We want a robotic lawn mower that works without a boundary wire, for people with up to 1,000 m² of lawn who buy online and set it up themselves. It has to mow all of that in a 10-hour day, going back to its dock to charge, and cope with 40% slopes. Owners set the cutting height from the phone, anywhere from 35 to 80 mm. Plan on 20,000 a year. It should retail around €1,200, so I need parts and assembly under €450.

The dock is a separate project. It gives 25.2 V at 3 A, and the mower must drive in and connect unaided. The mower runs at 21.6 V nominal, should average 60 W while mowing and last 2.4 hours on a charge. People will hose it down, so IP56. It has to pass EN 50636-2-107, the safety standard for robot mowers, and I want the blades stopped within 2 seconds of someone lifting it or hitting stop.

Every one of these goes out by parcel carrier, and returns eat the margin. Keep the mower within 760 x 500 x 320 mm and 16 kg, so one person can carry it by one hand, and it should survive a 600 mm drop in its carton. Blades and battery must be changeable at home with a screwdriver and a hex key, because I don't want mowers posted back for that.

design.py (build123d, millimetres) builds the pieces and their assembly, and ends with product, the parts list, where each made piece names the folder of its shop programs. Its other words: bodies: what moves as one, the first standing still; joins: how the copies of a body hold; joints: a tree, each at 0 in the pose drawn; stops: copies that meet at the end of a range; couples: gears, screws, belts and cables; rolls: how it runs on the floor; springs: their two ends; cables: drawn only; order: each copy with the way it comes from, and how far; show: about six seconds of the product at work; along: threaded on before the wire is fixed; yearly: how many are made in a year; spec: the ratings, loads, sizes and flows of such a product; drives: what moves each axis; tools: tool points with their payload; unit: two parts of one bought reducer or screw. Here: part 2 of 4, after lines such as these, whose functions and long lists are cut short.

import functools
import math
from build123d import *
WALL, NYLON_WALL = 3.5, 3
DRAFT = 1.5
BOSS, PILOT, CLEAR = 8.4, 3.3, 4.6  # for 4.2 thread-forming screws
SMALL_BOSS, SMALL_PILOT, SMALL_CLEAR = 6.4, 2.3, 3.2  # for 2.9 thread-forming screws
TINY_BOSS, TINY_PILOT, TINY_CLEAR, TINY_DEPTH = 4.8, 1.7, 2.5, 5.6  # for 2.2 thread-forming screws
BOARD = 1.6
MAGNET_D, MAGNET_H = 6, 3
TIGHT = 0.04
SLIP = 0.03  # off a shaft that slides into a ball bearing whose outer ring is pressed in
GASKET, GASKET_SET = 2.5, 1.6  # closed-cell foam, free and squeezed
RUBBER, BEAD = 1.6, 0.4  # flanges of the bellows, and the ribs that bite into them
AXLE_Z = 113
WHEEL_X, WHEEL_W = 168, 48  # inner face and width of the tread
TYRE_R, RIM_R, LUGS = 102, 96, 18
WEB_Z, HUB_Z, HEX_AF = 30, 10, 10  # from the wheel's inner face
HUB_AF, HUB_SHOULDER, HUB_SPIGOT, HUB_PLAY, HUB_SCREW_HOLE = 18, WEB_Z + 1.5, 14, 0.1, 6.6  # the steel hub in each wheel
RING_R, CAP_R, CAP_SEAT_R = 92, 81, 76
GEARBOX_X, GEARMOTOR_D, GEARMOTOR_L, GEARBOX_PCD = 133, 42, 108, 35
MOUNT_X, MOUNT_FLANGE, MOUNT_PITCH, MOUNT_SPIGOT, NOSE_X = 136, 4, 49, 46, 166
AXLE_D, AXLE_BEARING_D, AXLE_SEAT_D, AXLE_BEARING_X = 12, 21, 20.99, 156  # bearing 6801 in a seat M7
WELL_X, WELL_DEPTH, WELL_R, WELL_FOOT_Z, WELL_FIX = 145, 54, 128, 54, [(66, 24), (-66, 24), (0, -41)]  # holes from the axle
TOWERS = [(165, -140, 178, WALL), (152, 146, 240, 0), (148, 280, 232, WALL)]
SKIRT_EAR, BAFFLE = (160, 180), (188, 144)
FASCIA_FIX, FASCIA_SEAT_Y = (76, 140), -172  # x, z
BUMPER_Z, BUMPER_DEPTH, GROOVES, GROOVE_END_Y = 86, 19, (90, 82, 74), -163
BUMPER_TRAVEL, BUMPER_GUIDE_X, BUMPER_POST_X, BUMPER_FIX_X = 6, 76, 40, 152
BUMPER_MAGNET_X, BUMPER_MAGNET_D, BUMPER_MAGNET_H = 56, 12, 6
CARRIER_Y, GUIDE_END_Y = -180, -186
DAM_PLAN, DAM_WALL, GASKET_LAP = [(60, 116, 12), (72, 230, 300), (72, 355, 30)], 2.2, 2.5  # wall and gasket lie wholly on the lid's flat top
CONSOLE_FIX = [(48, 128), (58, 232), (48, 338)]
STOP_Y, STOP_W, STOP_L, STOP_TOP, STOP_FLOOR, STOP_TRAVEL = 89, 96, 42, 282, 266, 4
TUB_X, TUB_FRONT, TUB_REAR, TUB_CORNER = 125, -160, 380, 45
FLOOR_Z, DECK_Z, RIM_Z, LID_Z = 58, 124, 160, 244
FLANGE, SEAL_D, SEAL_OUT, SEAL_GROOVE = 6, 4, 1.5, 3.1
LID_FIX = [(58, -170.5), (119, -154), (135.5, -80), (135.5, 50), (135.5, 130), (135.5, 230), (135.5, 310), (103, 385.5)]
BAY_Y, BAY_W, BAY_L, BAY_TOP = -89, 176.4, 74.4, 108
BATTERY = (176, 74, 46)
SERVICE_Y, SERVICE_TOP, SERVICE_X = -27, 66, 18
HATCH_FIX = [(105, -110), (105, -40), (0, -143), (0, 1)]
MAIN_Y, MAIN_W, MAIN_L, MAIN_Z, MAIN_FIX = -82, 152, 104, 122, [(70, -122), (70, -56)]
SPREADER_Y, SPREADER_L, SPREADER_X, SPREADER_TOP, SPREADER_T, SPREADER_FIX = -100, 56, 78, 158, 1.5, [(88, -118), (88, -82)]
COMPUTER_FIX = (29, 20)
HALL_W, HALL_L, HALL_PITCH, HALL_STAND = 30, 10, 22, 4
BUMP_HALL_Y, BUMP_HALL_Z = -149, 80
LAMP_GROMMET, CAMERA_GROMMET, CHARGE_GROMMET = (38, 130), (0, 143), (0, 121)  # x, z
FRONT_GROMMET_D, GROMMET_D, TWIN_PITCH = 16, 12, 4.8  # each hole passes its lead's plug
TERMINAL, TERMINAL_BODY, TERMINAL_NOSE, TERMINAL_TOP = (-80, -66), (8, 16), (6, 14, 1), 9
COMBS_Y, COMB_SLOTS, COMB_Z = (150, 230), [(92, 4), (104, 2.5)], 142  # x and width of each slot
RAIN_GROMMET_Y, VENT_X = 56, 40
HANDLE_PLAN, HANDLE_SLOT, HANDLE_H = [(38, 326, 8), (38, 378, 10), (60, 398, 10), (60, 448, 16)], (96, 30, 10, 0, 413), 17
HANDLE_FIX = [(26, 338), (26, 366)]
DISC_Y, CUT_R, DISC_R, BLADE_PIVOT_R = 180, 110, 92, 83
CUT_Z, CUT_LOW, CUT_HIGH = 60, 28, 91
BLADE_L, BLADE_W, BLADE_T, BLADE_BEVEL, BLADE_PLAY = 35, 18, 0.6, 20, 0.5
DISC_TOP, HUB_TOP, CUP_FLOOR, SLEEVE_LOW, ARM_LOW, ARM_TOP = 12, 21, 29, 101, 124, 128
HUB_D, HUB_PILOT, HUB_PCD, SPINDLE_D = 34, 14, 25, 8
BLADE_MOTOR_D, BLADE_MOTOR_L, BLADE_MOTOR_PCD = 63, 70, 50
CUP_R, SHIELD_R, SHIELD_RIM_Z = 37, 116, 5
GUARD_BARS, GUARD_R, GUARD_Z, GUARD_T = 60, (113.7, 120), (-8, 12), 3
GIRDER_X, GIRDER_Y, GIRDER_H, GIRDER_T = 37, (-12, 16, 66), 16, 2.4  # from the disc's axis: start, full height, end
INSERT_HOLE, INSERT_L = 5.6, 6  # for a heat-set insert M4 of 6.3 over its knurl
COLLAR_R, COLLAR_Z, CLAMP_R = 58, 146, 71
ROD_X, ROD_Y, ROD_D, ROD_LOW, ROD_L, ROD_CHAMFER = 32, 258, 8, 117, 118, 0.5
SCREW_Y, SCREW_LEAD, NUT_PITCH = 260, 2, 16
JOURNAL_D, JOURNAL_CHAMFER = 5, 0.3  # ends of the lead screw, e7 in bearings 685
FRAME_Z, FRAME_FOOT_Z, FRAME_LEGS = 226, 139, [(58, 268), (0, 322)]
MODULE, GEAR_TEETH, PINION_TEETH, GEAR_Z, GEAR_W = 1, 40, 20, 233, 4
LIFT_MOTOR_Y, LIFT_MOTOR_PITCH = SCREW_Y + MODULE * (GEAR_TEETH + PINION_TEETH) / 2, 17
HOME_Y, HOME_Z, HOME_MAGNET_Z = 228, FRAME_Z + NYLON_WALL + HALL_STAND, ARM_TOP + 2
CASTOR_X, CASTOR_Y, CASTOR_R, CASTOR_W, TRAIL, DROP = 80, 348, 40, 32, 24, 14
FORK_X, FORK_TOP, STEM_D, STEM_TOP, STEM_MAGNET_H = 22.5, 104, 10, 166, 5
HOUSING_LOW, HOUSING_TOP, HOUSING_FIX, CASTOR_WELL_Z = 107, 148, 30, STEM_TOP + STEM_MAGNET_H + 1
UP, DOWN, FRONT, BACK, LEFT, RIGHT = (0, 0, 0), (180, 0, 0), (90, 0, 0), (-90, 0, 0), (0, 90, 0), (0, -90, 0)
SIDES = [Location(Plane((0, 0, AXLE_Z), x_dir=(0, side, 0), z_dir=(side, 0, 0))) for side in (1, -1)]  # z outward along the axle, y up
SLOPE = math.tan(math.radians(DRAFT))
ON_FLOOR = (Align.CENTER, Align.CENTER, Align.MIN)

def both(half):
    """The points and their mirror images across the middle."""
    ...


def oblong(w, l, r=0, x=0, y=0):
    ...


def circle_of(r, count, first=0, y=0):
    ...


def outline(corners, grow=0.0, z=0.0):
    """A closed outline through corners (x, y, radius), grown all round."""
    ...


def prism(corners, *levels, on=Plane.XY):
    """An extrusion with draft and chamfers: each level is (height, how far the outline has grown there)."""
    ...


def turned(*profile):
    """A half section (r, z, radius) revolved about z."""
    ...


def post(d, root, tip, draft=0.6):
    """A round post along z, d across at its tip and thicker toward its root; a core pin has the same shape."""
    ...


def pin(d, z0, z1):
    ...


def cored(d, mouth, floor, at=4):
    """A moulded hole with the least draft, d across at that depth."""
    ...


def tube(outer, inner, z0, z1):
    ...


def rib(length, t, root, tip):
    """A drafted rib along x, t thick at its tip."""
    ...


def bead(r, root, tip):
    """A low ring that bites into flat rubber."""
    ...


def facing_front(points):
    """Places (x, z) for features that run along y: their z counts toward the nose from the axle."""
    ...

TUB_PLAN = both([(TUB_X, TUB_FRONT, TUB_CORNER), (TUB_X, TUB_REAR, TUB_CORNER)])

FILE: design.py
BAY_PLAN = oblong(BAY_W, BAY_L, 5, 0, BAY_Y)
SERVICE_PLAN = oblong(76, 22, 4, 0, SERVICE_Y)
CASTORS = both([(CASTOR_X, CASTOR_Y)])
CASTOR_FIX = [(x + s * HOUSING_FIX, y) for x, y in CASTORS for s in (-1, 1)]
CLAMP_FIX = circle_of(CLAMP_R, 4, 45, DISC_Y)
MOUNT_HOLES = [(x, y) for x, y, _ in oblong(MOUNT_PITCH, MOUNT_PITCH)]
CASTOR_HALL_Z = CASTOR_WELL_Z + WALL + HALL_STAND
STOP_HALL_Z = LID_Z - WALL - HALL_STAND
SWITCH_BODY, SOCKET_D = (19, 12.7), 12
FRONT_GROMMETS = [*both([LAMP_GROMMET]), CAMERA_GROMMET, CHARGE_GROMMET]


def hall_holes(x, y):
    return [(x + s * HALL_PITCH / 2, y) for s in (-1, 1)]


def within_tub(x, y):
    """The point that lies a corner's radius inside the wall, square to it."""
    return Vector(max(min(x, TUB_X - TUB_CORNER), TUB_CORNER - TUB_X), max(min(y, TUB_REAR - TUB_CORNER), TUB_FRONT + TUB_CORNER))


def front_wall_y(z):
    return TUB_FRONT + (RIM_Z - z) * SLOPE


def tub_body(depth=0):
    """The tub as a block, depth under its outer faces: low in front, high over the cutter, with its wells."""
    lean = lambda z: -depth - (RIM_Z - z) * SLOPE
    top = RIM_Z + (depth > 0)
    plan = prism(TUB_PLAN, (FLOOR_Z + depth, lean(FLOOR_Z) - 5 + depth * 0.6), (FLOOR_Z + 5 + depth * 0.4, lean(FLOOR_Z + 5)), (top, lean(top)))
    side = prism([(-200, 20), (44, 20), (54, DECK_Z, 6), (420, DECK_Z), (420, 200), (-200, 200)], (-200, -depth), (200, -depth), on=Plane.YZ)
    wells = [prism(well, (50, depth + (z - 50) * SLOPE), (z + depth, depth)) for well, z in ((BAY_PLAN, BAY_TOP), (SERVICE_PLAN, SERVICE_TOP))]
    wells.append(Pos(0, DISC_Y) * post(2 * (COLLAR_R + depth), 100, COLLAR_Z - WALL + depth, DRAFT))
    return (plan & side).cut(*wells, *castor_wells(depth))


def castor_wells(depth):
    return [Pos(x, y) * post(26 + 2 * depth, DECK_Z - 1, CASTOR_WELL_Z + depth, 1) for x, y in CASTORS]


def make_tub():
    deck, floor, bay = DECK_Z + WALL, FLOOR_Z + WALL, BAY_TOP + WALL
    with BuildPart() as tub:
        add(tub_body())
        add(tub_body(WALL), mode=Mode.SUBTRACT)
        # Wells of the castors, closed at the top
        add([well & prism(TUB_PLAN, (DECK_Z, 0), (200, 0)) for well in castor_wells(WALL)])
        add(castor_wells(0), mode=Mode.SUBTRACT)
        # Rim with the seal's groove, and the ears of the lid's screws
        add(prism(TUB_PLAN, (RIM_Z - 6, FLANGE - 0.2), (RIM_Z, FLANGE)) - prism(TUB_PLAN, (RIM_Z - 6, -1.5), (RIM_Z, -1.5)))
        for x, y in both(LID_FIX):
            inward_way = (within_tub(x, y) - Vector(x, y)).normalized()
            with BuildSketch(Plane.XY.offset(RIM_Z - WALL)):
                with Locations((x + inward_way.X * 2.5, y + inward_way.Y * 2.5)):
                    SlotCenterToCenter(5, 10, rotation=math.degrees(math.atan2(inward_way.Y, inward_way.X)))
            extrude(amount=WALL)
        with Locations(both(LID_FIX)):
            add(post(BOSS, RIM_Z - 1, RIM_Z - 15))
            add(cored(PILOT, RIM_Z, RIM_Z - 15), mode=Mode.SUBTRACT)
        groove = RIM_Z - SEAL_GROOVE
        add(prism(TUB_PLAN, (groove, SEAL_OUT + 2.4), (RIM_Z, SEAL_OUT + 2.5)) - prism(TUB_PLAN, (groove, SEAL_OUT - 2.4), (RIM_Z, SEAL_OUT - 2.5)), mode=Mode.SUBTRACT)
        # Seats of the drive units
        wall = TUB_X - 2.6
        with Locations(SIDES):
            add(post(MOUNT_SPIGOT + 8, wall, MOUNT_X))
            add(post(MOUNT_SPIGOT + 0.1, MOUNT_X, wall - 4), mode=Mode.SUBTRACT)
            with Locations(MOUNT_HOLES):
                add(post(BOSS, wall, MOUNT_X))
                add(cored(PILOT, MOUNT_X, MOUNT_X - 12.5), mode=Mode.SUBTRACT)
        for x, y in WELL_FIX:  # bosses of the wheel wells
            face = TUB_X - (RIM_Z - AXLE_Z - y) * SLOPE
            with Locations([side * Pos(x, y) for side in SIDES]):
                add(post(BOSS, face - 1, WELL_X))
                add(cored(PILOT, WELL_X, face - 0.5), mode=Mode.SUBTRACT)
        # Front wall: guides of the bumper, pads of the fascia, cable holes
        with Locations(facing_front(both([(BUMPER_GUIDE_X, BUMPER_Z)]))):
            add(pin(19, -TUB_FRONT - 3, -TUB_FRONT))
            add(post(9.4, -TUB_FRONT, -GUIDE_END_Y))
            add(cored(PILOT, -GUIDE_END_Y, -TUB_FRONT - 2.5), mode=Mode.SUBTRACT)
        with Locations(facing_front(both([FASCIA_FIX]))):
            add(post(10, -TUB_FRONT - 2, -FASCIA_SEAT_Y))
            add(post(CLEAR, -FASCIA_SEAT_Y, -TUB_FRONT - 5), mode=Mode.SUBTRACT)
        for x, z in both([FASCIA_FIX]):
            add(prism(oblong(10, 4, 0, x, TUB_FRONT + WALL + 2), (z - 5, 0), (RIM_Z, 0.22)), mode=Mode.SUBTRACT)
        with Locations(facing_front(FRONT_GROMMETS)):
            add(pin(FRONT_GROMMET_D, 150, 165), mode=Mode.SUBTRACT)
        # Openings for the cutter, the battery's terminal, the main switch and the service socket
        add(Pos(0, DISC_Y) * pin(2 * COLLAR_R - 12, DECK_Z, COLLAR_Z), mode=Mode.SUBTRACT)
        add(Pos(0, DISC_Y) * bead(COLLAR_R - 3, COLLAR_Z, COLLAR_Z + BEAD))
        add(prism(oblong(*TERMINAL_BODY, 0, *TERMINAL), (BAY_TOP, 0.05), (bay, 0.1)), mode=Mode.SUBTRACT)
        add(prism(oblong(*SWITCH_BODY, 0, -SERVICE_X, SERVICE_Y), (SERVICE_TOP + 2, 2.5), (SERVICE_TOP + WALL, 2.5)), mode=Mode.SUBTRACT)  # the switch snaps into a panel of 2
        add(prism(oblong(*SWITCH_BODY, 0, -SERVICE_X, SERVICE_Y), (SERVICE_TOP, -TIGHT / 2), (SERVICE_TOP + WALL, -TIGHT / 2)), mode=Mode.SUBTRACT)
        add(Pos(SERVICE_X, SERVICE_Y) * pin(SOCKET_D, SERVICE_TOP, SERVICE_TOP + WALL), mode=Mode.SUBTRACT)
        # Sockets of the guide rods, and the seat of the lead screw's bearing 685
        with Locations(both([(ROD_X, ROD_Y)])):
            add([post(14, DECK_Z, ROD_LOW - WALL), post(14, deck, CUT_LOW + SLEEVE_LOW)])
            add(post(ROD_D + 0.12, CUT_LOW + SLEEVE_LOW, ROD_LOW), mode=Mode.SUBTRACT)
        with Locations((0, SCREW_Y)):
            add(post(16, DECK_Z, deck - 9.5))
            add([pin(11 - TIGHT, deck - 5, deck), pin(8.6, deck - 7, deck)], mode=Mode.SUBTRACT)
        # Screw bosses that are entered from above
        for places, d, pilot, root, tip in (
            (CLAMP_FIX, BOSS, PILOT, deck, COLLAR_Z + RUBBER),
            (both(FRAME_LEGS), BOSS + 1, PILOT, deck, FRAME_FOOT_Z),
            (both(MAIN_FIX + SPREADER_FIX) + [(0, MAIN_FIX[1][1])], SMALL_BOSS, SMALL_PILOT, bay, MAIN_Z),
        ):
            with Locations(places):
                add(post(d, root - 0.5, tip))
                add(cored(pilot, tip, root - 0.5), mode=Mode.SUBTRACT)
        for board, root, tip in (((BUMPER_MAGNET_X, BUMP_HALL_Y), floor, BUMP_HALL_Z), ((CASTOR_X, CASTOR_Y), CASTOR_WELL_Z + WALL, CASTOR_HALL_Z)):
            with Locations(both(hall_holes(*board))):
                add(post(TINY_BOSS, root - 0.5, tip))
                add(cored(TINY_PILOT, tip, tip - TINY_DEPTH), mode=Mode.SUBTRACT)
        # Blind bosses that are entered from below
        for places, z in ((both(HATCH_FIX), FLOOR_Z), (CASTOR_FIX + both(HANDLE_FIX), DECK_Z)):
            with Locations(places):
                add(post(BOSS, z + 1, z + 14))
                add(cored(PILOT, z, z + 11.5), mode=Mode.SUBTRACT)
        # Ribs up the side walls and across the floors
        for x, y, z in both([(TUB_X - 7, y, floor if y < 44 else deck) for y in (-78, 70, 110, 150, 190, 230, 270, 310)]):
            add(Pos(x, y) * rib(14, 1.4, z - 0.5, RIM_Z - 6) & tub_body(WALL / 2))
        for y, length, z in ((20, 236, floor), (80, 242, deck), (100, 242, deck), (300, 242, deck)):
            add(Pos(0, y) * rib(length + 3, 1.8, z - 0.5, z + 8) & tub_body(WALL / 2))
        # Combs that keep the leads to the tail away from the lift
        for y in COMBS_Y:
            with Locations(both([(100, y)])):
                add(rib(28, 1.4, deck - 0.5, COMB_Z + 6))
            add([prism(oblong(width, 4, 0, x, y), (COMB_Z - width / 2, 0), (COMB_Z + 6, 0.1)) for x, width in both(COMB_SLOTS)], mode=Mode.SUBTRACT)
    return tub.part


def lid_body(depth=0):
    plan = prism(TUB_PLAN, (RIM_Z - (depth > 0), -2 - depth), (LID_Z - 16 - depth * 0.4, -3.8 - depth), (LID_Z - depth, -20 - depth * 0.4))
    side = prism([(-175, 140), (-175, 177), (-5, 250), (420, 250), (420, 140)], (-200, -depth), (200, -depth), on=Plane.YZ)
    return plan & side


def lid_towers(depth=0):
    return [Pos(x, y) * post(16 - 1.6 * depth, RIM_Z - (depth > 0), top - depth, 1.2) for x, y, top, _ in both(TOWERS)]


def make_lid():
    under = LID_Z - WALL
    with BuildPart() as lid:
        with BuildSketch(Plane.XY.offset(RIM_Z)):
            add(Face(outline(TUB_PLAN, FLANGE)))
            for (x, y), width in [(place, 10) for place in both(LID_FIX)] + [(place[:2], 24) for place in both(TOWERS + [SKIRT_EAR])]:
                root = within_tub(x, y)
                with Locations(((x + root.X) / 2, (y + root.Y) / 2)):
                    SlotCenterToCenter((Vector(x, y) - root).length, width, rotation=math.degrees(math.atan2(y - root.Y, x - root.X)))
        extrude(amount=WALL)
        add([lid_body(), *lid_towers()])
        for x, y, top in both([(x, y, min(top - 2, RIM_Z + 40)) for x, y, top, _ in TOWERS] + [(SKIRT_EAR[0] - 10, SKIRT_EAR[1], RIM_Z + 16)]):  # webs from the wall to the towers and ears
            span = Vector(x, y) - within_tub(x, y)
            add(Location(Vector(x, y) - span / 2, math.degrees(math.atan2(span.Y, span.X))) * rib(span.length, 2, RIM_Z + 1, top))
        add([lid_body(WALL), *lid_towers(WALL)], mode=Mode.SUBTRACT)
        ribbed = lid_body(WALL / 2) - lid_body(WALL + 6)
        for y in (-100, -45, 20, 110, 190):  # ribs from wall to wall
            add(Pos(0, y) * rib(2 * TUB_X, 1.2, LID_Z, RIM_Z + 4) & ribbed)
        with Locations(both(LID_FIX)):
            add(pin(CLEAR, RIM_Z, RIM_Z + WALL), mode=Mode.SUBTRACT)
        for x, y, top, _ in both(TOWERS):
            add(Pos(x, y) * pin(CLEAR, top - WALL, top), mode=Mode.SUBTRACT)
        with Locations(both([SKIRT_EAR])):
            add(post(BOSS, RIM_Z, RIM_Z - 9))
            add(cored(PILOT, RIM_Z + WALL, RIM_Z - 9), mode=Mode.SUBTRACT)
        # Under the console, with a kerb that locates its gasket
        kerb = [prism(both(DAM_PLAN), (LID_Z, GASKET_LAP + root), (LID_Z + 1.2, GASKET_LAP + tip)) for root, tip in ((1.8, 1.7), (0.3, 0.4))]
        add(kerb[0] - kerb[1])
        add(prism(oblong(76, 190, 12, 0, 237), (under - 7, 0.15), (LID_Z, 0)), mode=Mode.SUBTRACT)
        with Locations(both(CONSOLE_FIX)):
            add(pin(CLEAR, under, LID_Z), mode=Mode.SUBTRACT)
        with Locations((0, RAIN_GROMMET_Y), (VENT_X, RAIN_GROMMET_Y)):
            add(pin(GROMMET_D, under, LID_Z), mode=Mode.SUBTRACT)
        with Locations(hall_holes(0, STOP_Y)):
            add(post(TINY_BOSS, under, STOP_HALL_Z))
            add(cored(TINY_PILOT, STOP_HALL_Z, STOP_HALL_Z + TINY_DEPTH), mode=Mode.SUBTRACT)
    return lid.part


def make_lid_seal():
    path = outline(TUB_PLAN, SEAL_OUT)
    with BuildPart() as seal:
        with BuildSketch(Plane(path @ 0, z_dir=path % 0)):
            Circle(SEAL_D / 2)
        sweep(path=path)
    return seal.part


def make_handle():
    """A hollow loop under the tail, to carry the mower by, well away from the blades."""
    plan, slot, low, under = both(HANDLE_PLAN), oblong(*HANDLE_SLOT), DECK_Z - HANDLE_H, DECK_Z - NYLON_WALL
    with BuildPart() as handle:
        add(prism(plan, (low, 0), (DECK_Z - 1, -0.3), (DECK_Z, -1.2)))
        add(prism(slot, (low, 0), (DECK_Z - 1, 0.3), (DECK_Z, 1.2)), mode=Mode.SUBTRACT)
        add(prism(plan, (low, -2.5), (under, -2.9)) - prism(slot, (low, 2.5), (under, 2.9)), mode=Mode.SUBTRACT)
        with Locations(both(HANDLE_FIX)):
            Hole(CLEAR / 2)
    return handle.part


HATCH_PLAN = both([(112, -150, 32), (112, 8, 12)])
HATCH_SEAL_PLAN, HATCH_SEAL_W = both([(98.5, -137, 10), (98.5, -6, 10)]), 6
HATCH_Z = FLOOR_Z - GASKET_SET
BATTERY_Z, SERVICE_OPENING = FLOOR_Z + 1, oblong(64, 18, 7, 0, SERVICE_Y)


def make_hatch():
    with BuildPart() as hatch:
        add(prism(HATCH_PLAN, (HATCH_Z - WALL, -0.15), (HATCH_Z, 0)))
        with Locations(both(HATCH_FIX)):
            add(pin(BOSS, HATCH_Z, FLOOR_Z))
            Hole(CLEAR / 2)
        rim = [prism(HATCH_SEAL_PLAN, (HATCH_Z, -HATCH_SEAL_W - inset), (FLOOR_Z - 0.2, -HATCH_SEAL_W - inset)) for inset in (0.1, 1.9)]
        add(rim[0] - rim[1])  # holds the gasket
        with Locations((0, BAY_Y)), GridLocations(0, 24, 1, 3):  # ribs under the battery
            add(rib(BATTERY[0] - 10, 1.8, HATCH_Z, BATTERY_Z))
        add(prism(SERVICE_OPENING, (HATCH_Z - WALL, 0.05), (HATCH_Z, 0)), mode=Mode.SUBTRACT)
    return hatch.part


def make_service_cap():
    """A rubber bung over main switch and socket, with a tab to pull it by."""
    face = HATCH_Z - WALL
    with BuildPart() as cap:
        add(prism(SERVICE_OPENING, (face - 1.5, 2.5), (face, 2.5)))
        add(prism(oblong(20, 12, 5, 34, SERVICE_Y), (face - 1.5, 0), (face - 0.6, 0)))
        add(prism(SERVICE_OPENING, (face, 0.4), (HATCH_Z, 0.35), (HATCH_Z + 0.5, 0.75), (HATCH_Z + 2, -0.6)))
        add(prism(SERVICE_OPENING, (face, -2.2), (HATCH_Z + 2, -2)), mode=Mode.SUBTRACT)
    return cap.part


def make_hatch_gasket():
    with BuildPart() as gasket:
        add(prism(HATCH_SEAL_PLAN, (0, 0), (GASKET, 0)))
        add(prism(HATCH_SEAL_PLAN, (0, -HATCH_SEAL_W), (GASKET, -HATCH_SEAL_W)), mode=Mode.SUBTRACT)
    return gasket.part


def make_battery():
    with BuildPart() as battery:
        Box(*BATTERY, align=ON_FLOOR)
        fillet(battery.edges(), 5)
        top = BATTERY[2]
        add(prism(oblong(*TERMINAL_NOSE, TERMINAL[0], TERMINAL[1] - BAY_Y), (top - 7, 0), (top - 1, 0), (top, 0.7)), mode=Mode.SUBTRACT)  # contact socket
    return battery.part


def make_battery_terminal():
    """Snaps into the bay's roof; the battery slides onto its nose."""
    w, l = TERMINAL_BODY
    barb = [(l / 2, 0), (l / 2, WALL + 0.05), (l / 2 + 0.6, WALL + 0.05), (l / 2 + 0.6, WALL + 0.5), (l / 2 - 0.2, WALL + 3), (l / 2 - 0.2, TERMINAL_TOP)]
    with BuildPart() as terminal:
        add(prism(both(barb), (-w / 2, 0), (w / 2, 0), on=Plane.YZ))
        add(prism(oblong(w + 4, l + 4, 1), (-2, 0), (0, 0)))
        add(prism(oblong(*TERMINAL_NOSE), (-9, -0.7), (-8, 0), (-2, 0)))
    return terminal.part


PAD_PLAN, PAD_T = oblong(80, 30, 5), 4


def make_battery_pad():
    with BuildPart() as pad:
        add(prism(PAD_PLAN, (0, 0), (PAD_T, 0)))
    return pad.part


MAIN_HOLES = both(MAIN_FIX) + [(0, MAIN_FIX[1][1])]
MAIN_PLAN = oblong(MAIN_W, MAIN_L, 3, 0, MAIN_Y)


def make_main_board():
    with BuildPart() as board:
        add(prism(MAIN_PLAN, (0, 0), (BOARD, 0)))
        with Locations(MAIN_HOLES):
            Hole(SMALL_CLEAR / 2)
    return board.part


def make_hall_board():
    with BuildPart() as board:
        add(prism(oblong(HALL_W, HALL_L, 1), (0, 0), (BOARD, 0)))
        with Locations(hall_holes(0, 0)):
            Hole(TINY_CLEAR / 2)
    return board.part


SPREADER_BEND_R, SPREADER_FOOT_X, SPREADER_HOLE = 1.5, 94, 3.4
COMPUTER_HOLES = [(x, y) for x, y, _ in oblong(2 * COMPUTER_FIX[0], 2 * COMPUTER_FIX[1])]


def make_heat_spreader():
    """A bridge over the main board. Its origin is the middle of its top's underside."""
    t, r, foot = SPREADER_T, SPREADER_BEND_R, MAIN_Z - SPREADER_TOP + SPREADER_T
    upper = [(SPREADER_FOOT_X, foot + t), (SPREADER_X + t, foot + t, r), (SPREADER_X + t, t, r + t)]
    lower = [(SPREADER_FOOT_X, foot), (SPREADER_X, foot, r + t), (SPREADER_X, 0, r)]
    with BuildPart() as spreader:
        add(prism(both(upper) + both(lower)[::-1], (-SPREADER_L / 2, 0), (SPREADER_L / 2, 0), on=Plane.XZ))
        with Locations([(x, y - SPREADER_Y) for x, y in both(SPREADER_FIX)] + COMPUTER_HOLES):
            add(pin(SPREADER_HOLE, foot, t), mode=Mode.SUBTRACT)
    return spreader.part


COMPUTER_H = 14

def make_computer():
    with BuildPart() as computer:
        add(prism(oblong(70, 50, 3), (0, 0), (7, 0)))
        with GridLocations(5, 0, 11, 1):
            Box(1.5, 44, COMPUTER_H, align=ON_FLOOR)
        with Locations(COMPUTER_HOLES):
            add(pin(3, 0, 6), mode=Mode.SUBTRACT)
    return computer.part


def grommet(hole, lead, count=1):
    """Free, before the wall and the leads squeeze it. It is slit to each bore, and clips onto leads that have their plugs."""
    r, barb = 1.1 * hole / 2, -WALL - 0.5
    with BuildPart() as bung:
        add(turned((0, barb - 3), (hole / 2 - 0.5, barb - 3), (hole / 2 + 1, barb), (r, barb), (r, 0), (r + 1.5, 0), (r + 1.5, 2, 0.8), (0, 2)))
        with GridLocations(TWIN_PITCH, 0, count, 1):
            Hole(0.45 * lead)
            add(prism(oblong(0.05, hole, 0, 0, hole / 2), (barb - 3, 0), (2, 0)), mode=Mode.SUBTRACT)
    return bung.part


def snap_shank(hole, length):
    """The half section of a shank whose barb springs out behind a wall."""
    r = hole / 2 - 0.05
    return [(0, -length), (r - 0.2, -length), (r - 0.2, -WALL - 3), (r + 0.45, -WALL - 0.5), (r + 0.45, -WALL - 0.05), (r, -WALL - 0.05), (r, 0)]


def make_vent():
    with BuildPart() as vent:
        add(turned(*snap_shank(GROMMET_D, 7), (8.5, 0), (8.5, 5, 1), (0, 5)))
    return vent.part


def make_main_switch():
    with BuildPart() as switch:
        Box(21, 15, 2, align=ON_FLOOR)
        add(prism(oblong(*SWITCH_BODY), (-11, 0), (0, 0)))
        add(prism([(-8.3, 2), (8.3, 2), (8.3, 5.1), (0, 3.1), (-8.3, 3.1)], (-5, 0), (5, 0), on=Plane.XZ))
        with GridLocations(7, 0, 2, 1):
            add(prism(oblong(0.8, 4.8), (-17.1, 0), (-11, 0)))
    return switch.part


def make_service_socket():
    with BuildPart() as socket:
        add(turned(*snap_shank(SOCKET_D, 14), (8, 0), (8, 2, 0.5), (0, 2)))
        add(prism(oblong(8.4, 2.6, 1.2), (-5, 0), (2, 0)), mode=Mode.SUBTRACT)  # USB Type-C
    return socket.part


# ================================================================ drive units and wheels
# The drive unit's pieces are built along z, which counts outward from the mower's middle.
SHAFT_END = WHEEL_X + WEB_Z
GEARBOX_HOLES = circle_of(GEARBOX_PCD / 2, 4)
MOUNT_FACE = MOUNT_X + MOUNT_FLANGE


def hexagon(across):
    return circle_of(across / math.sqrt(3), 6)


def make_gearmotor():
    r, face, back = GEARMOTOR_D / 2, GEARBOX_X, GEARBOX_X - GEARMOTOR_L
    with BuildPart() as motor:
        add(turned((0, back), (r - 2, back, 2), (r - 2, back + 12), (r - 0.3, back + 12), (r - 0.3, face - 50), (r, face - 50), (r, face), (11, face), (11, face + 2), (0, face + 2)))
        add(pin(AXLE_D + 0.06, face - 14, face + 2), mode=Mode.SUBTRACT)
        with Locations(GEARBOX_HOLES):
            add(pin(4, face - 8, face), mode=Mode.SUBTRACT)
    return motor.part


def make_gearmotor_shaft():
    """12 f7: it slides through bearing 6801, and ends in a lead-in for bearing and seal."""
    r, end = (AXLE_D - SLIP) / 2, WHEEL_X + HUB_Z - 1
    with BuildPart() as shaft:
        add(turned((0, GEARBOX_X - 14), (r, GEARBOX_X - 14), (r, end - 2.5), (r - 0.7, end), (0, end)))
        add(prism(hexagon(HEX_AF), (WHEEL_X, 0), (SHAFT_END - 0.6, 0), (SHAFT_END, -0.5)))
        add(pin(6, SHAFT_END - 15, SHAFT_END), mode=Mode.SUBTRACT)
    return shaft.part


def make_motor_mount(stock=0):
    """stock: what the casting has over in the seat of bearing 6801 and the lip seal."""
    seat = AXLE_SEAT_D / 2 - stock
    with BuildPart() as mount:
        add(prism(oblong(MOUNT_PITCH + 12, MOUNT_PITCH + 12, 6), (MOUNT_X, 0), (MOUNT_FACE, -0.25)))
        add(post(MOUNT_SPIGOT - 0.3, MOUNT_X, GEARBOX_X, 3))
        add(turned((0, MOUNT_FACE), (13.8, MOUNT_FACE), (13.2, NOSE_X, 0.8), (0, NOSE_X)))
        add(turned((23.6, MOUNT_X), (26.5, MOUNT_X), (26.3, MOUNT_X + 1.5), (23.8, MOUNT_X + 1.5)), mode=Mode.SUBTRACT)  # O-ring 48 x 2
        bore = [(11.3, GEARBOX_X), (11.1, GEARBOX_X + 2.5), (9.7, GEARBOX_X + 2.5), (8.8, AXLE_BEARING_X + stock)]
        mouth = [(seat - 0.2, AXLE_BEARING_X + stock), (seat + 0.2, NOSE_X)] if stock else [(seat, AXLE_BEARING_X), (seat, NOSE_X - 0.5), (seat + 0.5, NOSE_X)]
        add(turned((0, GEARBOX_X), *bore, *mouth, (0, NOSE_X)), mode=Mode.SUBTRACT)
        with Locations(GEARBOX_HOLES):  # narrowest under the sealing washers
            add(post(4.4, GEARBOX_X, MOUNT_FACE, 3), mode=Mode.SUBTRACT)
        with Locations(MOUNT_HOLES):
            add(post(CLEAR, MOUNT_FACE, MOUNT_X, 3), mode=Mode.SUBTRACT)
    return mount.part


def well_body(depth=0):
    """Half a drum over the wheel, depth under its outer faces."""
    plan = both([(WELL_R, -100), (WELL_R, WELL_R, WELL_R - 0.5)])
    return prism(plan, (WELL_X + depth, -depth - 2.5), (WELL_X + 2 + depth, -depth - 0.5), (WELL_X + WELL_DEPTH + (depth > 0), 0.5 - depth))


def well_trim(grow=0):
    return prism(oblong(400, 100, 0, 0, WELL_FOOT_Z - AXLE_Z - 50), (WELL_X, grow), (WELL_X + WELL_DEPTH, grow + 1.5))


def make_wheel_well():
    with BuildPart() as well:
        add(well_body())
        add(well_body(3), mode=Mode.SUBTRACT)
        add(well_trim(), mode=Mode.SUBTRACT)
        add(pin(44, WELL_X, WELL_X + 3), mode=Mode.SUBTRACT)
        with Locations(WELL_FIX):
            add(pin(CLEAR, WELL_X, WELL_X + 3), mode=Mode.SUBTRACT)
        with PolarLocations(75, 5, 18, 180):
            add(rib(100, 1.8, WELL_X + 3, WELL_X + 9) & well_body(1.5))
    return well.part


def lip_seal(bore, outer, width):
    """DIN 3760: the rubber jacket is 0.2 larger than its seat."""
    with BuildPart() as seal:
        add(turned((bore / 2, width * 0.3), (bore / 2 + 1, 0), (outer / 2 + 0.1, 0), (outer / 2 + 0.1, width), (bore / 2 + 1, width), (bore / 2, width * 0.7)))
    return seal.part


def make_axle_seal():
    return lip_seal(AXLE_D, AXLE_BEARING_D, 4)


# The wheel's pieces are built along z from the tread's inner face.
WHEEL_PARTING = WEB_Z + WALL / 2
RING_Z, BARB_Z = WHEEL_W - 1, 45
HOOKS = PolarLocations(CAP_SEAT_R, LUGS // 2, 180 / LUGS).locations


def barrel(r, sag):
    """Three points of a face that is drafted both ways from the wheel's parting."""
    return [(r - sag, 0), (r, WHEEL_PARTING), (r - sag / 2, WHEEL_W)]


def hook_windows():
    """The room under each barb, right through the web."""
    room = turned((CAP_SEAT_R - 0.15, WEB_Z), (CAP_SEAT_R + 3.6, WEB_Z), (CAP_SEAT_R + 3, BARB_Z), (CAP_SEAT_R, BARB_Z))
    return [room & (hook * prism(oblong(12, 13), (WEB_Z, 0.2), (BARB_Z, 0))) for hook in HOOKS]


def hub_body():
    return prism(hexagon(HUB_AF), (HUB_Z, 0), (HUB_SHOULDER, 0)) + pin(HUB_SPIGOT, HUB_SHOULDER, WEB_Z + WALL)


def make_wheel_hub():
    """Takes the shaft's hexagon and the screw's clamping force; the wheel is moulded round it."""
    with BuildPart() as hub:
        add(hub_body())
        add(prism(hexagon(HEX_AF + HUB_PLAY), (HUB_Z, 0), (WEB_Z, 0)), mode=Mode.SUBTRACT)
        Hole(HUB_SCREW_HOLE / 2)
    return hub.part


def make_wheel_core():
    web = WEB_Z + WALL
    with BuildPart() as core:
        add(turned(*barrel(RIM_R, 0.4), (RIM_R - 3.2, WHEEL_W), (RIM_R - 3.5, web), (0, web), (0, WEB_Z), (RIM_R - 3.6, WEB_Z), (RIM_R - 3.2, 0)))
        add(prism([(x, y, 0.5) for x, y in hexagon(HUB_AF)], (HUB_Z, 2.4), (WEB_Z, 2.7)))  # boss round the hub
        add(hub_body(), mode=Mode.SUBTRACT)
        add(turned((16, WEB_Z), (18.6, WEB_Z), (18.2, -6), (16.4, -6)))  # grass labyrinth over the mount's nose
        with PolarLocations(55.7, LUGS // 2):  # spokes
            add(rib(77, 1.8, WEB_Z, 4))
        r = CAP_SEAT_R  # hooks that the cap snaps over, each above a window
        collar = turned((r - 1.7, web), (r + 0.75, web), (r + 0.75, BARB_Z + 0.6), (r - 0.3, WHEEL_W), (r - 1.4, WHEEL_W))
        for hook in HOOKS:
            add(collar & (hook * prism(oblong(8, 12), (web, 0), (WHEEL_W, -0.15))))
        add(hook_windows(), mode=Mode.SUBTRACT)
        with PolarLocations(88, LUGS // 2, 180 / LUGS):  # rests of the ring
            add(rib(12, 1.8, web, RING_Z))
    return core.part


def make_tyre():
    lug = [(TYRE_R - 2, -4), (AXLE_Z - 0.05, -2.2, 0.8), (AXLE_Z - 0.05, 2.2, 0.8), (TYRE_R - 2, 4)]
    with BuildPart() as tyre:
        add(turned(*barrel(RIM_R, 0.4)[::-1], (TYRE_R - 0.8, 0, 1), (TYRE_R, WHEEL_PARTING), (TYRE_R - 0.4, WHEEL_W, 1)))
        with PolarLocations(0, LUGS):
            add(prism(lug, (0.5, -0.5), (WHEEL_PARTING, 0), (WHEEL_W - 0.5, -0.3)))
    return tyre.part


def make_wheel_ring():
    with BuildPart() as ring:
        add(turned((CAP_R - 1.8, RING_Z), (RING_R, RING_Z), (RING_R - 0.1, RING_Z + 3.5, 1), (CAP_R + 0.8, RING_Z + 3.5, 0.5), (CAP_R + 0.7, RING_Z + 1.6), (CAP_R - 1.8, RING_Z + 1.6)))
    return ring.part


def make_hub_cap():
    """Comes off when a flat blade under its brim lifts it from one hook after the other."""
    r, brim, crown = CAP_SEAT_R, RING_Z + 1.6, 56
    with BuildPart() as cap:
        with BuildSketch(Plane.XZ):
            with BuildLine():
                TangentArc((0, crown), (CAP_R - 0.1, brim + 1.9), tangent=(1, 0))
                Polyline((CAP_R - 0.1, brim + 1.9), (CAP_R, brim), (r + 2.9, brim), (r + 2.7, 41.5), (r + 1, 41.5), (r + 0.05, 43.6), (r + 0.05, BARB_Z - 0.25), (r + 0.85, BARB_Z - 0.25), (r + 0.8, brim))
                TangentArc((0, crown - 2.5), (r + 0.8, brim), tangent=(1, 0))
                Line((0, crown), (0, crown - 2.5))
            make_face()
        revolve()
    return cap.part


# ================================================================ cutter and lift
# These pieces are built about the disc's axis, with the blades' underside at z = 0.
MOTOR_FACE = CUP_FLOOR + NYLON_WALL
MOTOR_HOLES, SHIELD_HOLES = circle_of(BLADE_MOTOR_PCD / 2, 3, 90), circle_of(BLADE_MOTOR_PCD / 2, 3, 30)
HUB_HOLES, BLADE_PIVOTS = circle_of(HUB_PCD / 2, 3, 60), circle_of(BLADE_PIVOT_R, 3)
RODS, NUT_Y = both([(ROD_X, ROD_Y - DISC_Y)]), SCREW_Y - DISC_Y
NUT_HOLES = both([(NUT_PITCH / 2, NUT_Y)])
DISC_LOW = BLADE_T + BLADE_PLAY
SHIELD_TOP = CUP_FLOOR - RUBBER
BUSH_D, BUSH_L, BUSH_SEAT_D = 10, 10, 10.1
MOTOR_RINGS, MOTOR_CORD, MOTOR_GROOVE = (28, 57), 1.5, 1.1  # O-rings inside and outside the motor's screws


def cup_body(depth=0):
    return post(2 * (CUP_R - depth), ARM_TOP + (depth > 0), CUP_FLOOR + depth, 0.8)


def make_carriage(cored_only=False):
    """cored_only: as moulded, before the seats of the bushes are reamed."""
    start, full, end = GIRDER_Y
    arm = both([(GIRDER_X + 2.5, start - 1, 2), (ROD_X + 9.5, NUT_Y + 12, 10)])
    with BuildPart() as carriage:
        add(cup_body())
        add(prism(arm, (ARM_LOW, -0.08), (ARM_TOP, 0)))
        with Locations(both([(ROD_X - 13, 60)])):
            add(Rot(0, 0, 90) * rib(56, 2, ARM_TOP, ARM_TOP + 4))
        # Two girders tie the cup to the sleeves: over the arm where it passes the clamp ring, under it where it passes the lift frame.
        for x, _ in both([(GIRDER_X, 0)]):
            slope = prism([(start, ARM_TOP), (full, ARM_TOP + GIRDER_H), (start - 2, ARM_TOP + GIRDER_H), (start - 2, ARM_TOP)], (x - 2, 0), (x + 2, 0), on=Plane.YZ)
            add(Location((x, (start + end) / 2), 90) * rib(end - start, GIRDER_T, ARM_TOP, ARM_TOP + GIRDER_H) - slope)
            add(Location((x, end + 0.5), 90) * rib(19, GIRDER_T - 0.2, ARM_LOW, SLEEVE_LOW + 3))
        add(cup_body(NYLON_WALL), mode=Mode.SUBTRACT)
        # Motor seat, and the pocket of the lip seal 8 x 16 x 5
        add(post(22, CUP_FLOOR, HUB_TOP + 1.5))
        add([pin(22.1, MOTOR_FACE - 1.5, MOTOR_FACE), pin(10, HUB_TOP, MOTOR_FACE), pin(16, HUB_TOP, HUB_TOP + 6.5)], mode=Mode.SUBTRACT)
        with Locations(MOTOR_HOLES + SHIELD_HOLES):
            add(pin(4.5, CUP_FLOOR, MOTOR_FACE), mode=Mode.SUBTRACT)
        add([tube(bore + 3.8, bore - 0.4, MOTOR_FACE - MOTOR_GROOVE, MOTOR_FACE) for bore in MOTOR_RINGS], mode=Mode.SUBTRACT)
        add(bead(CUP_R - 3, CUP_FLOOR, CUP_FLOOR - BEAD))
        with Locations(RODS):
            add(post(15.6, ARM_LOW, SLEEVE_LOW))
            add(post(BUSH_D - 1, SLEEVE_LOW, ARM_TOP) if cored_only else pin(BUSH_SEAT_D, SLEEVE_LOW, ARM_TOP), mode=Mode.SUBTRACT)
        add(Pos(0, NUT_Y) * post(9, ARM_TOP, ARM_LOW), mode=Mode.SUBTRACT)
        with Locations(NUT_HOLES):
            Hole(1.7)
        with Locations((0, HOME_Y - DISC_Y)):  # pocket of the home magnet
            add(post(10, ARM_TOP, HOME_MAGNET_Z + MAGNET_H))
            add([pin(MAGNET_D + 0.1, HOME_MAGNET_Z, HOME_MAGNET_Z + MAGNET_H), post(5, ARM_LOW, ARM_TOP - 1)], mode=Mode.SUBTRACT)
    return carriage.part


def make_blade_motor():
    r, top = BLADE_MOTOR_D / 2, MOTOR_FACE + BLADE_MOTOR_L
    with BuildPart() as motor:
        add(turned((0, MOTOR_FACE - 1.4), (11, MOTOR_FACE - 1.4), (11, MOTOR_FACE), (r, MOTOR_FACE, 1), (r, top - 4, 4), (14, top - 4), (13, top, 1), (0, top)))
        add(pin(SPINDLE_D + 0.06, MOTOR_FACE - 2, top - 6), mode=Mode.SUBTRACT)
        with Locations(MOTOR_HOLES + SHIELD_HOLES):
            add(pin(4, MOTOR_FACE, MOTOR_FACE + 9), mode=Mode.SUBTRACT)
    return motor.part


def make_blade_motor_shaft():
    with BuildPart() as shaft:
        add(turned((0, 10), (SPINDLE_D / 2 - 0.5, 10), (SPINDLE_D / 2, 10.5), (SPINDLE_D / 2, MOTOR_FACE + BLADE_MOTOR_L - 6), (0, MOTOR_FACE + BLADE_MOTOR_L - 6)))
        add(prism(oblong(4, 10, 0, 5), (DISC_TOP + 1.5, 0), (HUB_TOP - 1.5, 0)), mode=Mode.SUBTRACT)  # flat for the set screw
    return shaft.part


def make_spindle_seal():
    return lip_seal(SPINDLE_D, 16, 5)


SET_SCREW_Z, HUB_LOW = (DISC_TOP + HUB_TOP) / 2, DISC_TOP - NYLON_WALL


def make_disc_hub():
    r, pilot, low = HUB_D / 2, HUB_PILOT / 2 - 0.05, HUB_LOW
    with BuildPart() as hub:
        add(turned((SPINDLE_D / 2, low), (pilot - 0.5, low), (pilot, low + 0.5), (pilot, DISC_TOP), (r - 0.5, DISC_TOP), (r, DISC_TOP + 0.5), (r, HUB_TOP), (SPINDLE_D / 2 + 0.5, HUB_TOP), (SPINDLE_D / 2, HUB_TOP - 0.5)))
        with Locations(HUB_HOLES):
            Hole(2)
        add(Location((0, 0, SET_SCREW_Z), LEFT) * pin(4, 0, r), mode=Mode.SUBTRACT)
    return hub.part


DISC_SECTION = [(0, DISC_TOP), (32, DISC_TOP), (72, DISC_LOW + NYLON_WALL), (DISC_R, DISC_LOW + NYLON_WALL)]  # its upper face


def make_blade_disc():
    with BuildPart() as disc:
        add(turned(*DISC_SECTION, *[(r, z - NYLON_WALL) for r, z in DISC_SECTION[::-1]]))
        add(turned((DISC_R - 2.2, DISC_LOW + NYLON_WALL), (DISC_R, DISC_LOW + NYLON_WALL), (DISC_R - 0.2, 8), (DISC_R - 2, 8)))
        with PolarLocations(58, 6, 30):
            add(rib(64, 1.8, DISC_LOW + 2, 8) - turned((0, 0), *[(r, z - 1) for r, z in DISC_SECTION], (DISC_R, 0)))
        Hole(HUB_PILOT / 2)
        with Locations(HUB_HOLES):
            Hole(2.25)
        with Locations(BLADE_PIVOTS):  # for heat-set inserts M4
            add(post(2 * INSERT_HOLE, DISC_LOW + 1, 9))
            add(pin(INSERT_HOLE, 0, 9), mode=Mode.SUBTRACT)
    return disc.part


def make_blade_insert():
    return plain_ring(4, INSERT_HOLE + TIGHT, INSERT_L, -INSERT_L)


BLADE_TIP, BLADE_HOLE = CUT_R - BLADE_PIVOT_R, 5.3


def make_blade():
    run = BLADE_T / math.tan(math.radians(BLADE_BEVEL))
    with BuildPart() as blade:
        add(prism(both([(BLADE_W / 2, 0), (BLADE_W / 2 - run, BLADE_T)]), (BLADE_TIP - BLADE_L, 0), (BLADE_TIP, 0), on=Plane.YZ))
        Hole(BLADE_HOLE / 2)
    return blade.part


BLADE_HEAD_D, BLADE_HEAD_H, BLADE_SHOULDER, BLADE_THREAD, BLADE_SCREW_L = 9, 2.6, 5, DISC_LOW + 1.1, 8
BLADE_RELIEF, BLADE_SOCKET = 3.1, (2.5, 0.7)  # key and floor of the socket


def make_blade_screw():
    head, shoulder = BLADE_HEAD_D / 2, BLADE_SHOULDER / 2
    with BuildPart() as screw:
        add(turned((0, BLADE_HEAD_H), (head, BLADE_HEAD_H, 0.8), (head, 0), (shoulder, 0), (shoulder, -DISC_LOW), (BLADE_RELIEF / 2, -DISC_LOW), (BLADE_RELIEF / 2, -BLADE_THREAD), (2, -BLADE_THREAD), (2, -BLADE_SCREW_L), (0, -BLADE_SCREW_L)))
        add(prism(hexagon(BLADE_SOCKET[0]), (BLADE_SOCKET[1], 0), (BLADE_HEAD_H, 0)), mode=Mode.SUBTRACT)
    return screw.part


def shield_body(depth=0):
    section = [(-5, SHIELD_TOP), (50, SHIELD_TOP, 8), (70, 18, 8), (SHIELD_R - 0.3, 16, 5), (SHIELD_R + 0.3, -10), (-5, -10)]
    half = Face(outline(section, -depth)) & Face(outline(oblong(200, 100, 0, 100, SHIELD_RIM_Z + 50 - (depth > 0))))
    return Solid.revolve(Plane.XZ * half.faces()[0], 360, Axis.Z)


def make_shield():
    with BuildPart() as shield:
        add(shield_body())
        add(shield_body(2.4), mode=Mode.SUBTRACT)
        # Guard bars reach below the blades, closer than a finger: grass passes between them. They leave room where the castors swing by.
        inner, outer = GUARD_R
        bar = prism(oblong(outer - inner, GUARD_T, 0, (inner + outer) / 2), (GUARD_Z[0], -0.2), (SHIELD_RIM_Z, 0), (GUARD_Z[1], -0.12))
        tips = circle_of(outer, GUARD_BARS, 0, DISC_Y)
        add([Rot(0, 0, 360 * k / GUARD_BARS) * bar for k, tip in enumerate(tips) if min(math.dist(tip, castor) for castor in CASTORS) > TRAIL + CASTOR_R + 4])
        add(pin(60, SHIELD_TOP, CUP_FLOOR))
        add(post(HUB_D + 2, SHIELD_TOP - 3, CUP_FLOOR, 1), mode=Mode.SUBTRACT)
        with Locations(SHIELD_HOLES):
            Hole(2.25)
        with Locations(MOTOR_HOLES):
            add(post(8.2, SHIELD_TOP - 3, CUP_FLOOR, 1), mode=Mode.SUBTRACT)
    return shield.part


BELLOWS_TOP, BELLOWS_R, BELLOWS_FOLDS, BELLOWS_WALL = COLLAR_Z - CUT_Z, (40.5, 49), 5, 1.4


def bellows_line():
    """The inside of the folds, from the bottom up."""
    low = SHIELD_TOP + RUBBER
    return [(BELLOWS_R[k % 2], low + (BELLOWS_TOP - low) * k / (2 * BELLOWS_FOLDS)) for k in range(2 * BELLOWS_FOLDS + 1)]


def make_bellows():
    inside = bellows_line()
    outside = [(r + BELLOWS_WALL * 1.4, z) for r, z in inside]
    top = BELLOWS_TOP + RUBBER
    with BuildPart() as bellows:
        add(turned((31, SHIELD_TOP), (31, inside[0][1]), *inside, (BELLOWS_R[0], top), (COLLAR_R + 2, top), (COLLAR_R + 2, BELLOWS_TOP), *outside[::-1], (outside[0][0], SHIELD_TOP)))
    return bellows.part


CLAMP_RIM, CLAMP_SKIRT = COLLAR_R + 7, 16


def make_clamp_ring():
    with BuildPart() as ring:
        with BuildSketch():
            Circle(CLAMP_RIM)
            with PolarLocations(CLAMP_R - 5, 4, 45):
                SlotCenterToCenter(10, 11)
            Circle(COLLAR_R - 10, mode=Mode.SUBTRACT)
        extrude(amount=NYLON_WALL)
        add(turned((CLAMP_RIM - 2.5, 0), (CLAMP_RIM, 0), (CLAMP_RIM - 0.2, -CLAMP_SKIRT), (CLAMP_RIM - 2.3, -CLAMP_SKIRT)))  # keeps it flat between the screws
        with PolarLocations(CLAMP_R, 4, 45):
            Hole(CLEAR / 2)
    return ring.part


def make_guide_rod():
    with BuildPart() as rod:
        Cylinder(ROD_D / 2, ROD_L, align=ON_FLOOR)
        chamfer(rod.edges().filter_by(GeomType.CIRCLE), ROD_CHAMFER)
    return rod.part


def make_rod_bush():
    with BuildPart() as bush:
        add(tube(BUSH_D, ROD_D + 0.08, 0, BUSH_L))
    return bush.part


LOW_BEARING_Z, HIGH_BEARING_Z = DECK_Z + WALL - 5, FRAME_Z - 2
END_PLAY = 0.4  # of rods and lead screw, so that the frame always sits down on its legs
GEAR_HUB_Z, GEAR_TOP = GEAR_Z - 1.5, GEAR_Z + GEAR_W + 1
GEAR_CLIP_Z, GEAR_SHAFT_END = GEAR_TOP + 0.1, GEAR_TOP + 2


def flat(d, z0, z1):
    """What is taken off a shaft for its D-flat."""
    return prism(oblong(d, d, 0, d - 0.5), (z0, 0), (z1, 0))


def make_lead_screw():
    """Both journals slide into their bearings: the lower one is bonded against its shoulder, the upper one is greased and floats."""
    r, low, high = (JOURNAL_D - SLIP) / 2, LOW_BEARING_Z + 5, HIGH_BEARING_Z - END_PLAY
    with BuildPart() as screw:
        add(turned((0, LOW_BEARING_Z), (r, LOW_BEARING_Z), (r, low), (3.2, low), (3.2, low + 1), (4, low + 1), (4, high - 1), (3.2, high - 1), (3.2, high), (r, high), (r, GEAR_SHAFT_END), (0, GEAR_SHAFT_END)))
        ends = screw.edges().filter_by(GeomType.CIRCLE).sort_by(Axis.Z)
        chamfer([ends[0], ends[-1]], JOURNAL_CHAMFER)
        add([flat(JOURNAL_D, GEAR_HUB_Z, GEAR_SHAFT_END), tube(6, 3.2, GEAR_CLIP_Z, GEAR_CLIP_Z + 0.65)], mode=Mode.SUBTRACT)  # groove for DIN 6799 3.2
    return screw.part


def make_lead_nut():
    with BuildPart() as nut:
        add([tube(22, 8.06, -4.5, 0), tube(10.2, 8.06, -15, 0)])
        with Locations(both([(NUT_PITCH / 2, 0)])):
            Hole(1.5)
    return nut.part


def frame_legs(depth=0):
    return [Pos(x, y) * post(16 - 1.7 * depth, FRAME_Z + NYLON_WALL + (depth > 0), FRAME_FOOT_Z + depth, 0.8) for x, y in both(FRAME_LEGS)]


FRAME_PLAN = both([(20, 217, 6), (22, 250, 5), (72, 250, 10), (72, 280, 14), (14, 338, 14)])
LIFT_MOTOR_HOLES = both([(LIFT_MOTOR_PITCH / 2, LIFT_MOTOR_Y)])


def make_lift_frame():
    top = FRAME_Z + NYLON_WALL
    with BuildPart() as frame:
        add(prism(FRAME_PLAN, (FRAME_Z, 0), (top + 6, -0.16)))
        add(prism(FRAME_PLAN, (top, -2.3), (top + 6, -2.1)), mode=Mode.SUBTRACT)
        add(frame_legs())
        add(frame_legs(NYLON_WALL), mode=Mode.SUBTRACT)
        with Locations(both(FRAME_LEGS)):
            add(pin(CLEAR, FRAME_FOOT_Z, FRAME_FOOT_Z + NYLON_WALL), mode=Mode.SUBTRACT)
        with Locations(both([(ROD_X, ROD_Y)])):  # sockets of the rods, which are the upper stops too
            add([post(14, FRAME_Z, CUT_HIGH + ARM_TOP), post(14, top, ROD_LOW + ROD_L + 3)])
            add(post(ROD_D + 0.12, CUT_HIGH + ARM_TOP, ROD_LOW + ROD_L + END_PLAY), mode=Mode.SUBTRACT)
        with Locations((0, SCREW_Y)):  # bearing 685
            add([post(16, FRAME_Z, HIGH_BEARING_Z), post(16, top, top + 2)])
            add([pin(11 - TIGHT, HIGH_BEARING_Z, HIGH_BEARING_Z + 5), pin(8.6, HIGH_BEARING_Z, top + 2)], mode=Mode.SUBTRACT)
        add(Pos(0, LIFT_MOTOR_Y) * pin(7.1, FRAME_Z, top), mode=Mode.SUBTRACT)
        with Locations(LIFT_MOTOR_HOLES):
            add(pin(3.4, FRAME_Z, top), mode=Mode.SUBTRACT)
        with Locations(hall_holes(0, HOME_Y)):
            add(post(TINY_BOSS, top, HOME_Z))
            add(cored(TINY_PILOT, HOME_Z, FRAME_Z), mode=Mode.SUBTRACT)
    return frame.part


LIFT_MOTOR_L = 62


def make_lift_motor():
    with BuildPart() as motor:
        add(turned((0, -LIFT_MOTOR_L), (12.2, -LIFT_MOTOR_L, 1), (12.2, -24), (12.5, -24), (12.5, 0), (3.5, 0), (3.5, 2.5), (0, 2.5)))
        add(pin(4.06, -8, 2.5), mode=Mode.SUBTRACT)
        with Locations(both([(LIFT_MOTOR_PITCH / 2, 0)])):
            add(pin(3, -6, 0), mode=Mode.SUBTRACT)
    return motor.part


def make_lift_motor_shaft():
    with BuildPart() as shaft:
        add(pin(4, -8, GEAR_SHAFT_END - FRAME_Z))
        with Locations((0, 0, -FRAME_Z)):
            add([flat(4, GEAR_HUB_Z, GEAR_SHAFT_END), tube(6, 3.2, GEAR_CLIP_Z, GEAR_CLIP_Z + 0.65)], mode=Mode.SUBTRACT)  # groove for DIN 6799 3.2
    return shaft.part


def spur_gear(teeth, bore, turn):
    """Involute teeth of 20 degrees, with a hub that slips onto a D-shaft."""
    pitch, angle = MODULE * teeth / 2, math.radians(20)
    base, root, tip = pitch * math.cos(angle), pitch - 1.25 * MODULE, pitch + MODULE
    involute = lambda a: math.tan(a) - a
    half = lambda r: (math.pi * MODULE / 2 - 0.1) / (2 * pitch) + involute(angle) - involute(math.acos(min(base / r, 1)))
    radii = [root + (tip - root) * k / 4 for k in range(5)]
    with BuildPart() as gear:
        with BuildSketch(Plane.XY.offset(GEAR_Z)):
            with BuildLine():
                flanks = [[(r * math.cos(a), r * math.sin(a)) for r in radii[::-side] for a in [2 * math.pi * (k + turn) / teeth + side * half(r)]] for k in range(teeth) for side in (-1, 1)]
                for flank, following in zip(flanks, flanks[1:] + flanks[:1]):
                    Spline(*flank)
                    Line(flank[-1], following[0])
            make_face()
        extrude(amount=GEAR_W)
        add(pin(bore + 4, GEAR_HUB_Z, GEAR_TOP))
        if teeth > 30:
            add(tube(2 * root - 5, bore + 4, GEAR_Z + 2.4, GEAR_TOP), mode=Mode.SUBTRACT)
        add(pin(bore + 0.12, GEAR_HUB_Z, GEAR_TOP) - flat(bore + 0.08, GEAR_HUB_Z, GEAR_TOP), mode=Mode.SUBTRACT)
    return gear.part


def make_lift_gear():
    return spur_gear(GEAR_TEETH, JOURNAL_D, 0.5)


def make_lift_pinion():
    return spur_gear(PINION_TEETH, 4, 0)


# ================================================================ castors
# These pieces are built about the swivel's axis, with the ground at z = 0.
CROWN_Z, CHEEK = 2 * CASTOR_R + 5, 3.6
CLIP_Z = HOUSING_TOP + 1 + DROP
CASTOR_AXLE_D, AXLE_PLAY, CASTOR_CLIP_X = 6, 0.06, FORK_X + 0.2


def fork_gap():
    return prism(both([(FORK_X - CHEEK + 0.45, 0), (FORK_X - CHEEK - 0.45, CROWN_Z, 3)]), (-80, 0), (80, 0), on=Plane.XZ)


def make_castor_fork():
    side = [(-12, CROWN_Z + 3.8), (26, CROWN_Z + 3.8), (TRAIL + 12, CASTOR_R - 11, 9), (TRAIL - 8, CASTOR_R - 11, 9)]
    with BuildPart() as fork:
        add(prism(side, (-FORK_X, -0.35), (0, 0), (FORK_X, -0.35), on=Plane.YZ))
        add(pin(17, CROWN_Z, FORK_TOP))
        add(prism([(6, CROWN_Z), (24, CROWN_Z + 3), (6, FORK_TOP - 2)], (-1.2, 0), (1.2, 0), on=Plane.YZ))
        add(fork_gap(), mode=Mode.SUBTRACT)
        add(pin(STEM_D - 0.08, CROWN_Z - 1, FORK_TOP), mode=Mode.SUBTRACT)
        add(Location((0, TRAIL, CASTOR_R), LEFT) * pin(CASTOR_AXLE_D + 0.1, -FORK_X, FORK_X), mode=Mode.SUBTRACT)
    return fork.part


STEM_LOW, STEM_COLLAR_D, STEM_BUSH_D = CROWN_Z + 1, 14, 12
STEM_GROOVE, AXLE_GROOVE = (8, 1.05), (5, 0.75)  # for clips DIN 6799 8 and 5


def make_castor_stem():
    r, collar = STEM_D / 2, STEM_COLLAR_D / 2
    with BuildPart() as stem:
        add(turned((0, STEM_LOW), (r - 0.5, STEM_LOW), (r, STEM_LOW + 0.8), (r, FORK_TOP), (collar, FORK_TOP), (collar, FORK_TOP + 2), (r, FORK_TOP + 2), (r, STEM_TOP - 0.5), (r - 0.5, STEM_TOP), (0, STEM_TOP)))
        add(tube(STEM_D + 1, STEM_GROOVE[0], CLIP_Z, CLIP_Z + STEM_GROOVE[1]), mode=Mode.SUBTRACT)
    return stem.part


def make_castor_housing(cored_only=False):
    """cored_only: as moulded, before the seats of the bushes are reamed."""
    with BuildPart() as housing:
        with BuildSketch(Plane.XY.offset(DECK_Z - NYLON_WALL)):
            SlotCenterToCenter(2 * HOUSING_FIX, 14)
            Circle(19)
        extrude(amount=NYLON_WALL)
        add([post(17.6, DECK_Z - 1, HOUSING_LOW), post(17.6, DECK_Z - 1, HOUSING_TOP)])
        with PolarLocations(10.6, 4, 45):  # ribs that centre it in its well
            add(rib(4.6, 1.8, DECK_Z, HOUSING_TOP - 4))
        add([post(STEM_BUSH_D - 0.8, end, DECK_Z) for end in (HOUSING_LOW, HOUSING_TOP)] if cored_only else pin(STEM_BUSH_D, HOUSING_LOW, HOUSING_TOP), mode=Mode.SUBTRACT)
        with Locations((0, 0, DECK_Z)), GridLocations(2 * HOUSING_FIX, 0, 2, 1):
            Hole(CLEAR / 2)
    return housing.part


def make_stem_bush():
    with BuildPart() as bush:
        add([tube(STEM_BUSH_D + TIGHT, STEM_D + 0.1, -10, 0), tube(18, STEM_D + 0.1, 0, 1)])
    return bush.part


CASTOR_RIM_R = CASTOR_R - 5


def make_castor_wheel():
    w, r = CASTOR_W / 2, CASTOR_RIM_R
    half = [(8, 0), (8.2, w - 6), (9.46, w - 6), (9.52, w), (12.2, w), (12.4, 1.5), (r - 3.2, 1.5), (r - 3, w), (r - 0.3, w), (r, 0)]  # seat of a bearing 626
    with BuildPart() as wheel:
        add(turned(*half, *[(a, -z) for a, z in half[-2:0:-1]]))
    return wheel.part


def make_castor_tyre():
    w, r = CASTOR_W / 2, CASTOR_RIM_R
    with BuildPart() as tyre:
        with BuildSketch(Plane.XZ):
            with BuildLine():
                ThreePointArc((r + 2, -w), (CASTOR_R, 0), (r + 2, w))
                Polyline((r + 2, w), (r - 0.3, w), (r, 0), (r - 0.3, -w), (r + 2, -w))
            make_face()
        revolve()
    return tyre.part


CASTOR_AXLE_END, AXLE_HEAD, AXLE_KNURL = CASTOR_CLIP_X + 2.8, (10, 2), (CASTOR_AXLE_D + 0.1 + TIGHT, 3)


def make_castor_axle():
    r, head, low = (CASTOR_AXLE_D - AXLE_PLAY) / 2, AXLE_HEAD[0] / 2, -FORK_X - AXLE_HEAD[1]
    knurl, knurl_end = AXLE_KNURL[0] / 2, AXLE_KNURL[1] - FORK_X
    with BuildPart() as axle:
        add(turned((0, low), (head, low, 0.5), (head, -FORK_X), (knurl, -FORK_X), (knurl, knurl_end), (r, knurl_end + 0.3), (r, CASTOR_AXLE_END - 0.5), (r - 0.5, CASTOR_AXLE_END), (0, CASTOR_AXLE_END)))
        add(tube(CASTOR_AXLE_D + 1, AXLE_GROOVE[0], CASTOR_CLIP_X, CASTOR_CLIP_X + AXLE_GROOVE[1]), mode=Mode.SUBTRACT)
    return axle.part


# ================================================================ standard parts
def tapping_screw(d, length):
    head, high = {4.2: (8, 3.49), 2.9: (5.5, 2.41), 2.2: (4.2, 1.83)}[d]
    with BuildPart() as screw:
        add(turned((0, -length), (0.1 * d, -length), (d / 2, 0.8 * d - length), (d / 2, 0), (head / 2, 0), (head / 2, 0.58 * high), (0.325 * head, high), (0, high)))
        with PolarLocations(0, 2, angular_range=180):
            add(prism(oblong(0.45 * head, 0.2 * d), (high / 2, 0), (high, 0)), mode=Mode.SUBTRACT)
    return screw.part


def machine_screw(d, length, head, high, crown, key):
    with BuildPart() as screw:
        add(turned((0, -length), (0.39 * d, -length), (d / 2, 0.12 * d - length), (d / 2, 0), (head / 2, 0), (head / 2, high - crown), (head / 2 - crown, high), (0, high)))
        add(prism(hexagon(key), (high * 0.45, 0), (high, 0)), mode=Mode.SUBTRACT)
    return screw.part


def set_screw(d, length):
    with BuildPart() as screw:
        add(turned((0, -length), (0.39 * d, -length), (d / 2, 0.12 * d - length), (d / 2, 0), (0, 0)))
        add(prism(hexagon(d / 2), (-3, 0), (0, 0)), mode=Mode.SUBTRACT)
    return screw.part


def plain_ring(bore, outer, high, low=0):
    with BuildPart() as ring:
        add(tube(outer, bore, low, low + high) if bore else pin(outer, low, low + high))
    return ring.part


def bearing(bore, outer, width, race):
    """Inner and outer ring."""
    return plain_ring(bore, race, width), plain_ring(race + 0.1, outer, width)


def o_ring(bore, cord):
    with BuildPart() as ring:
        Torus((bore + cord) / 2, cord / 2)
    return ring.part
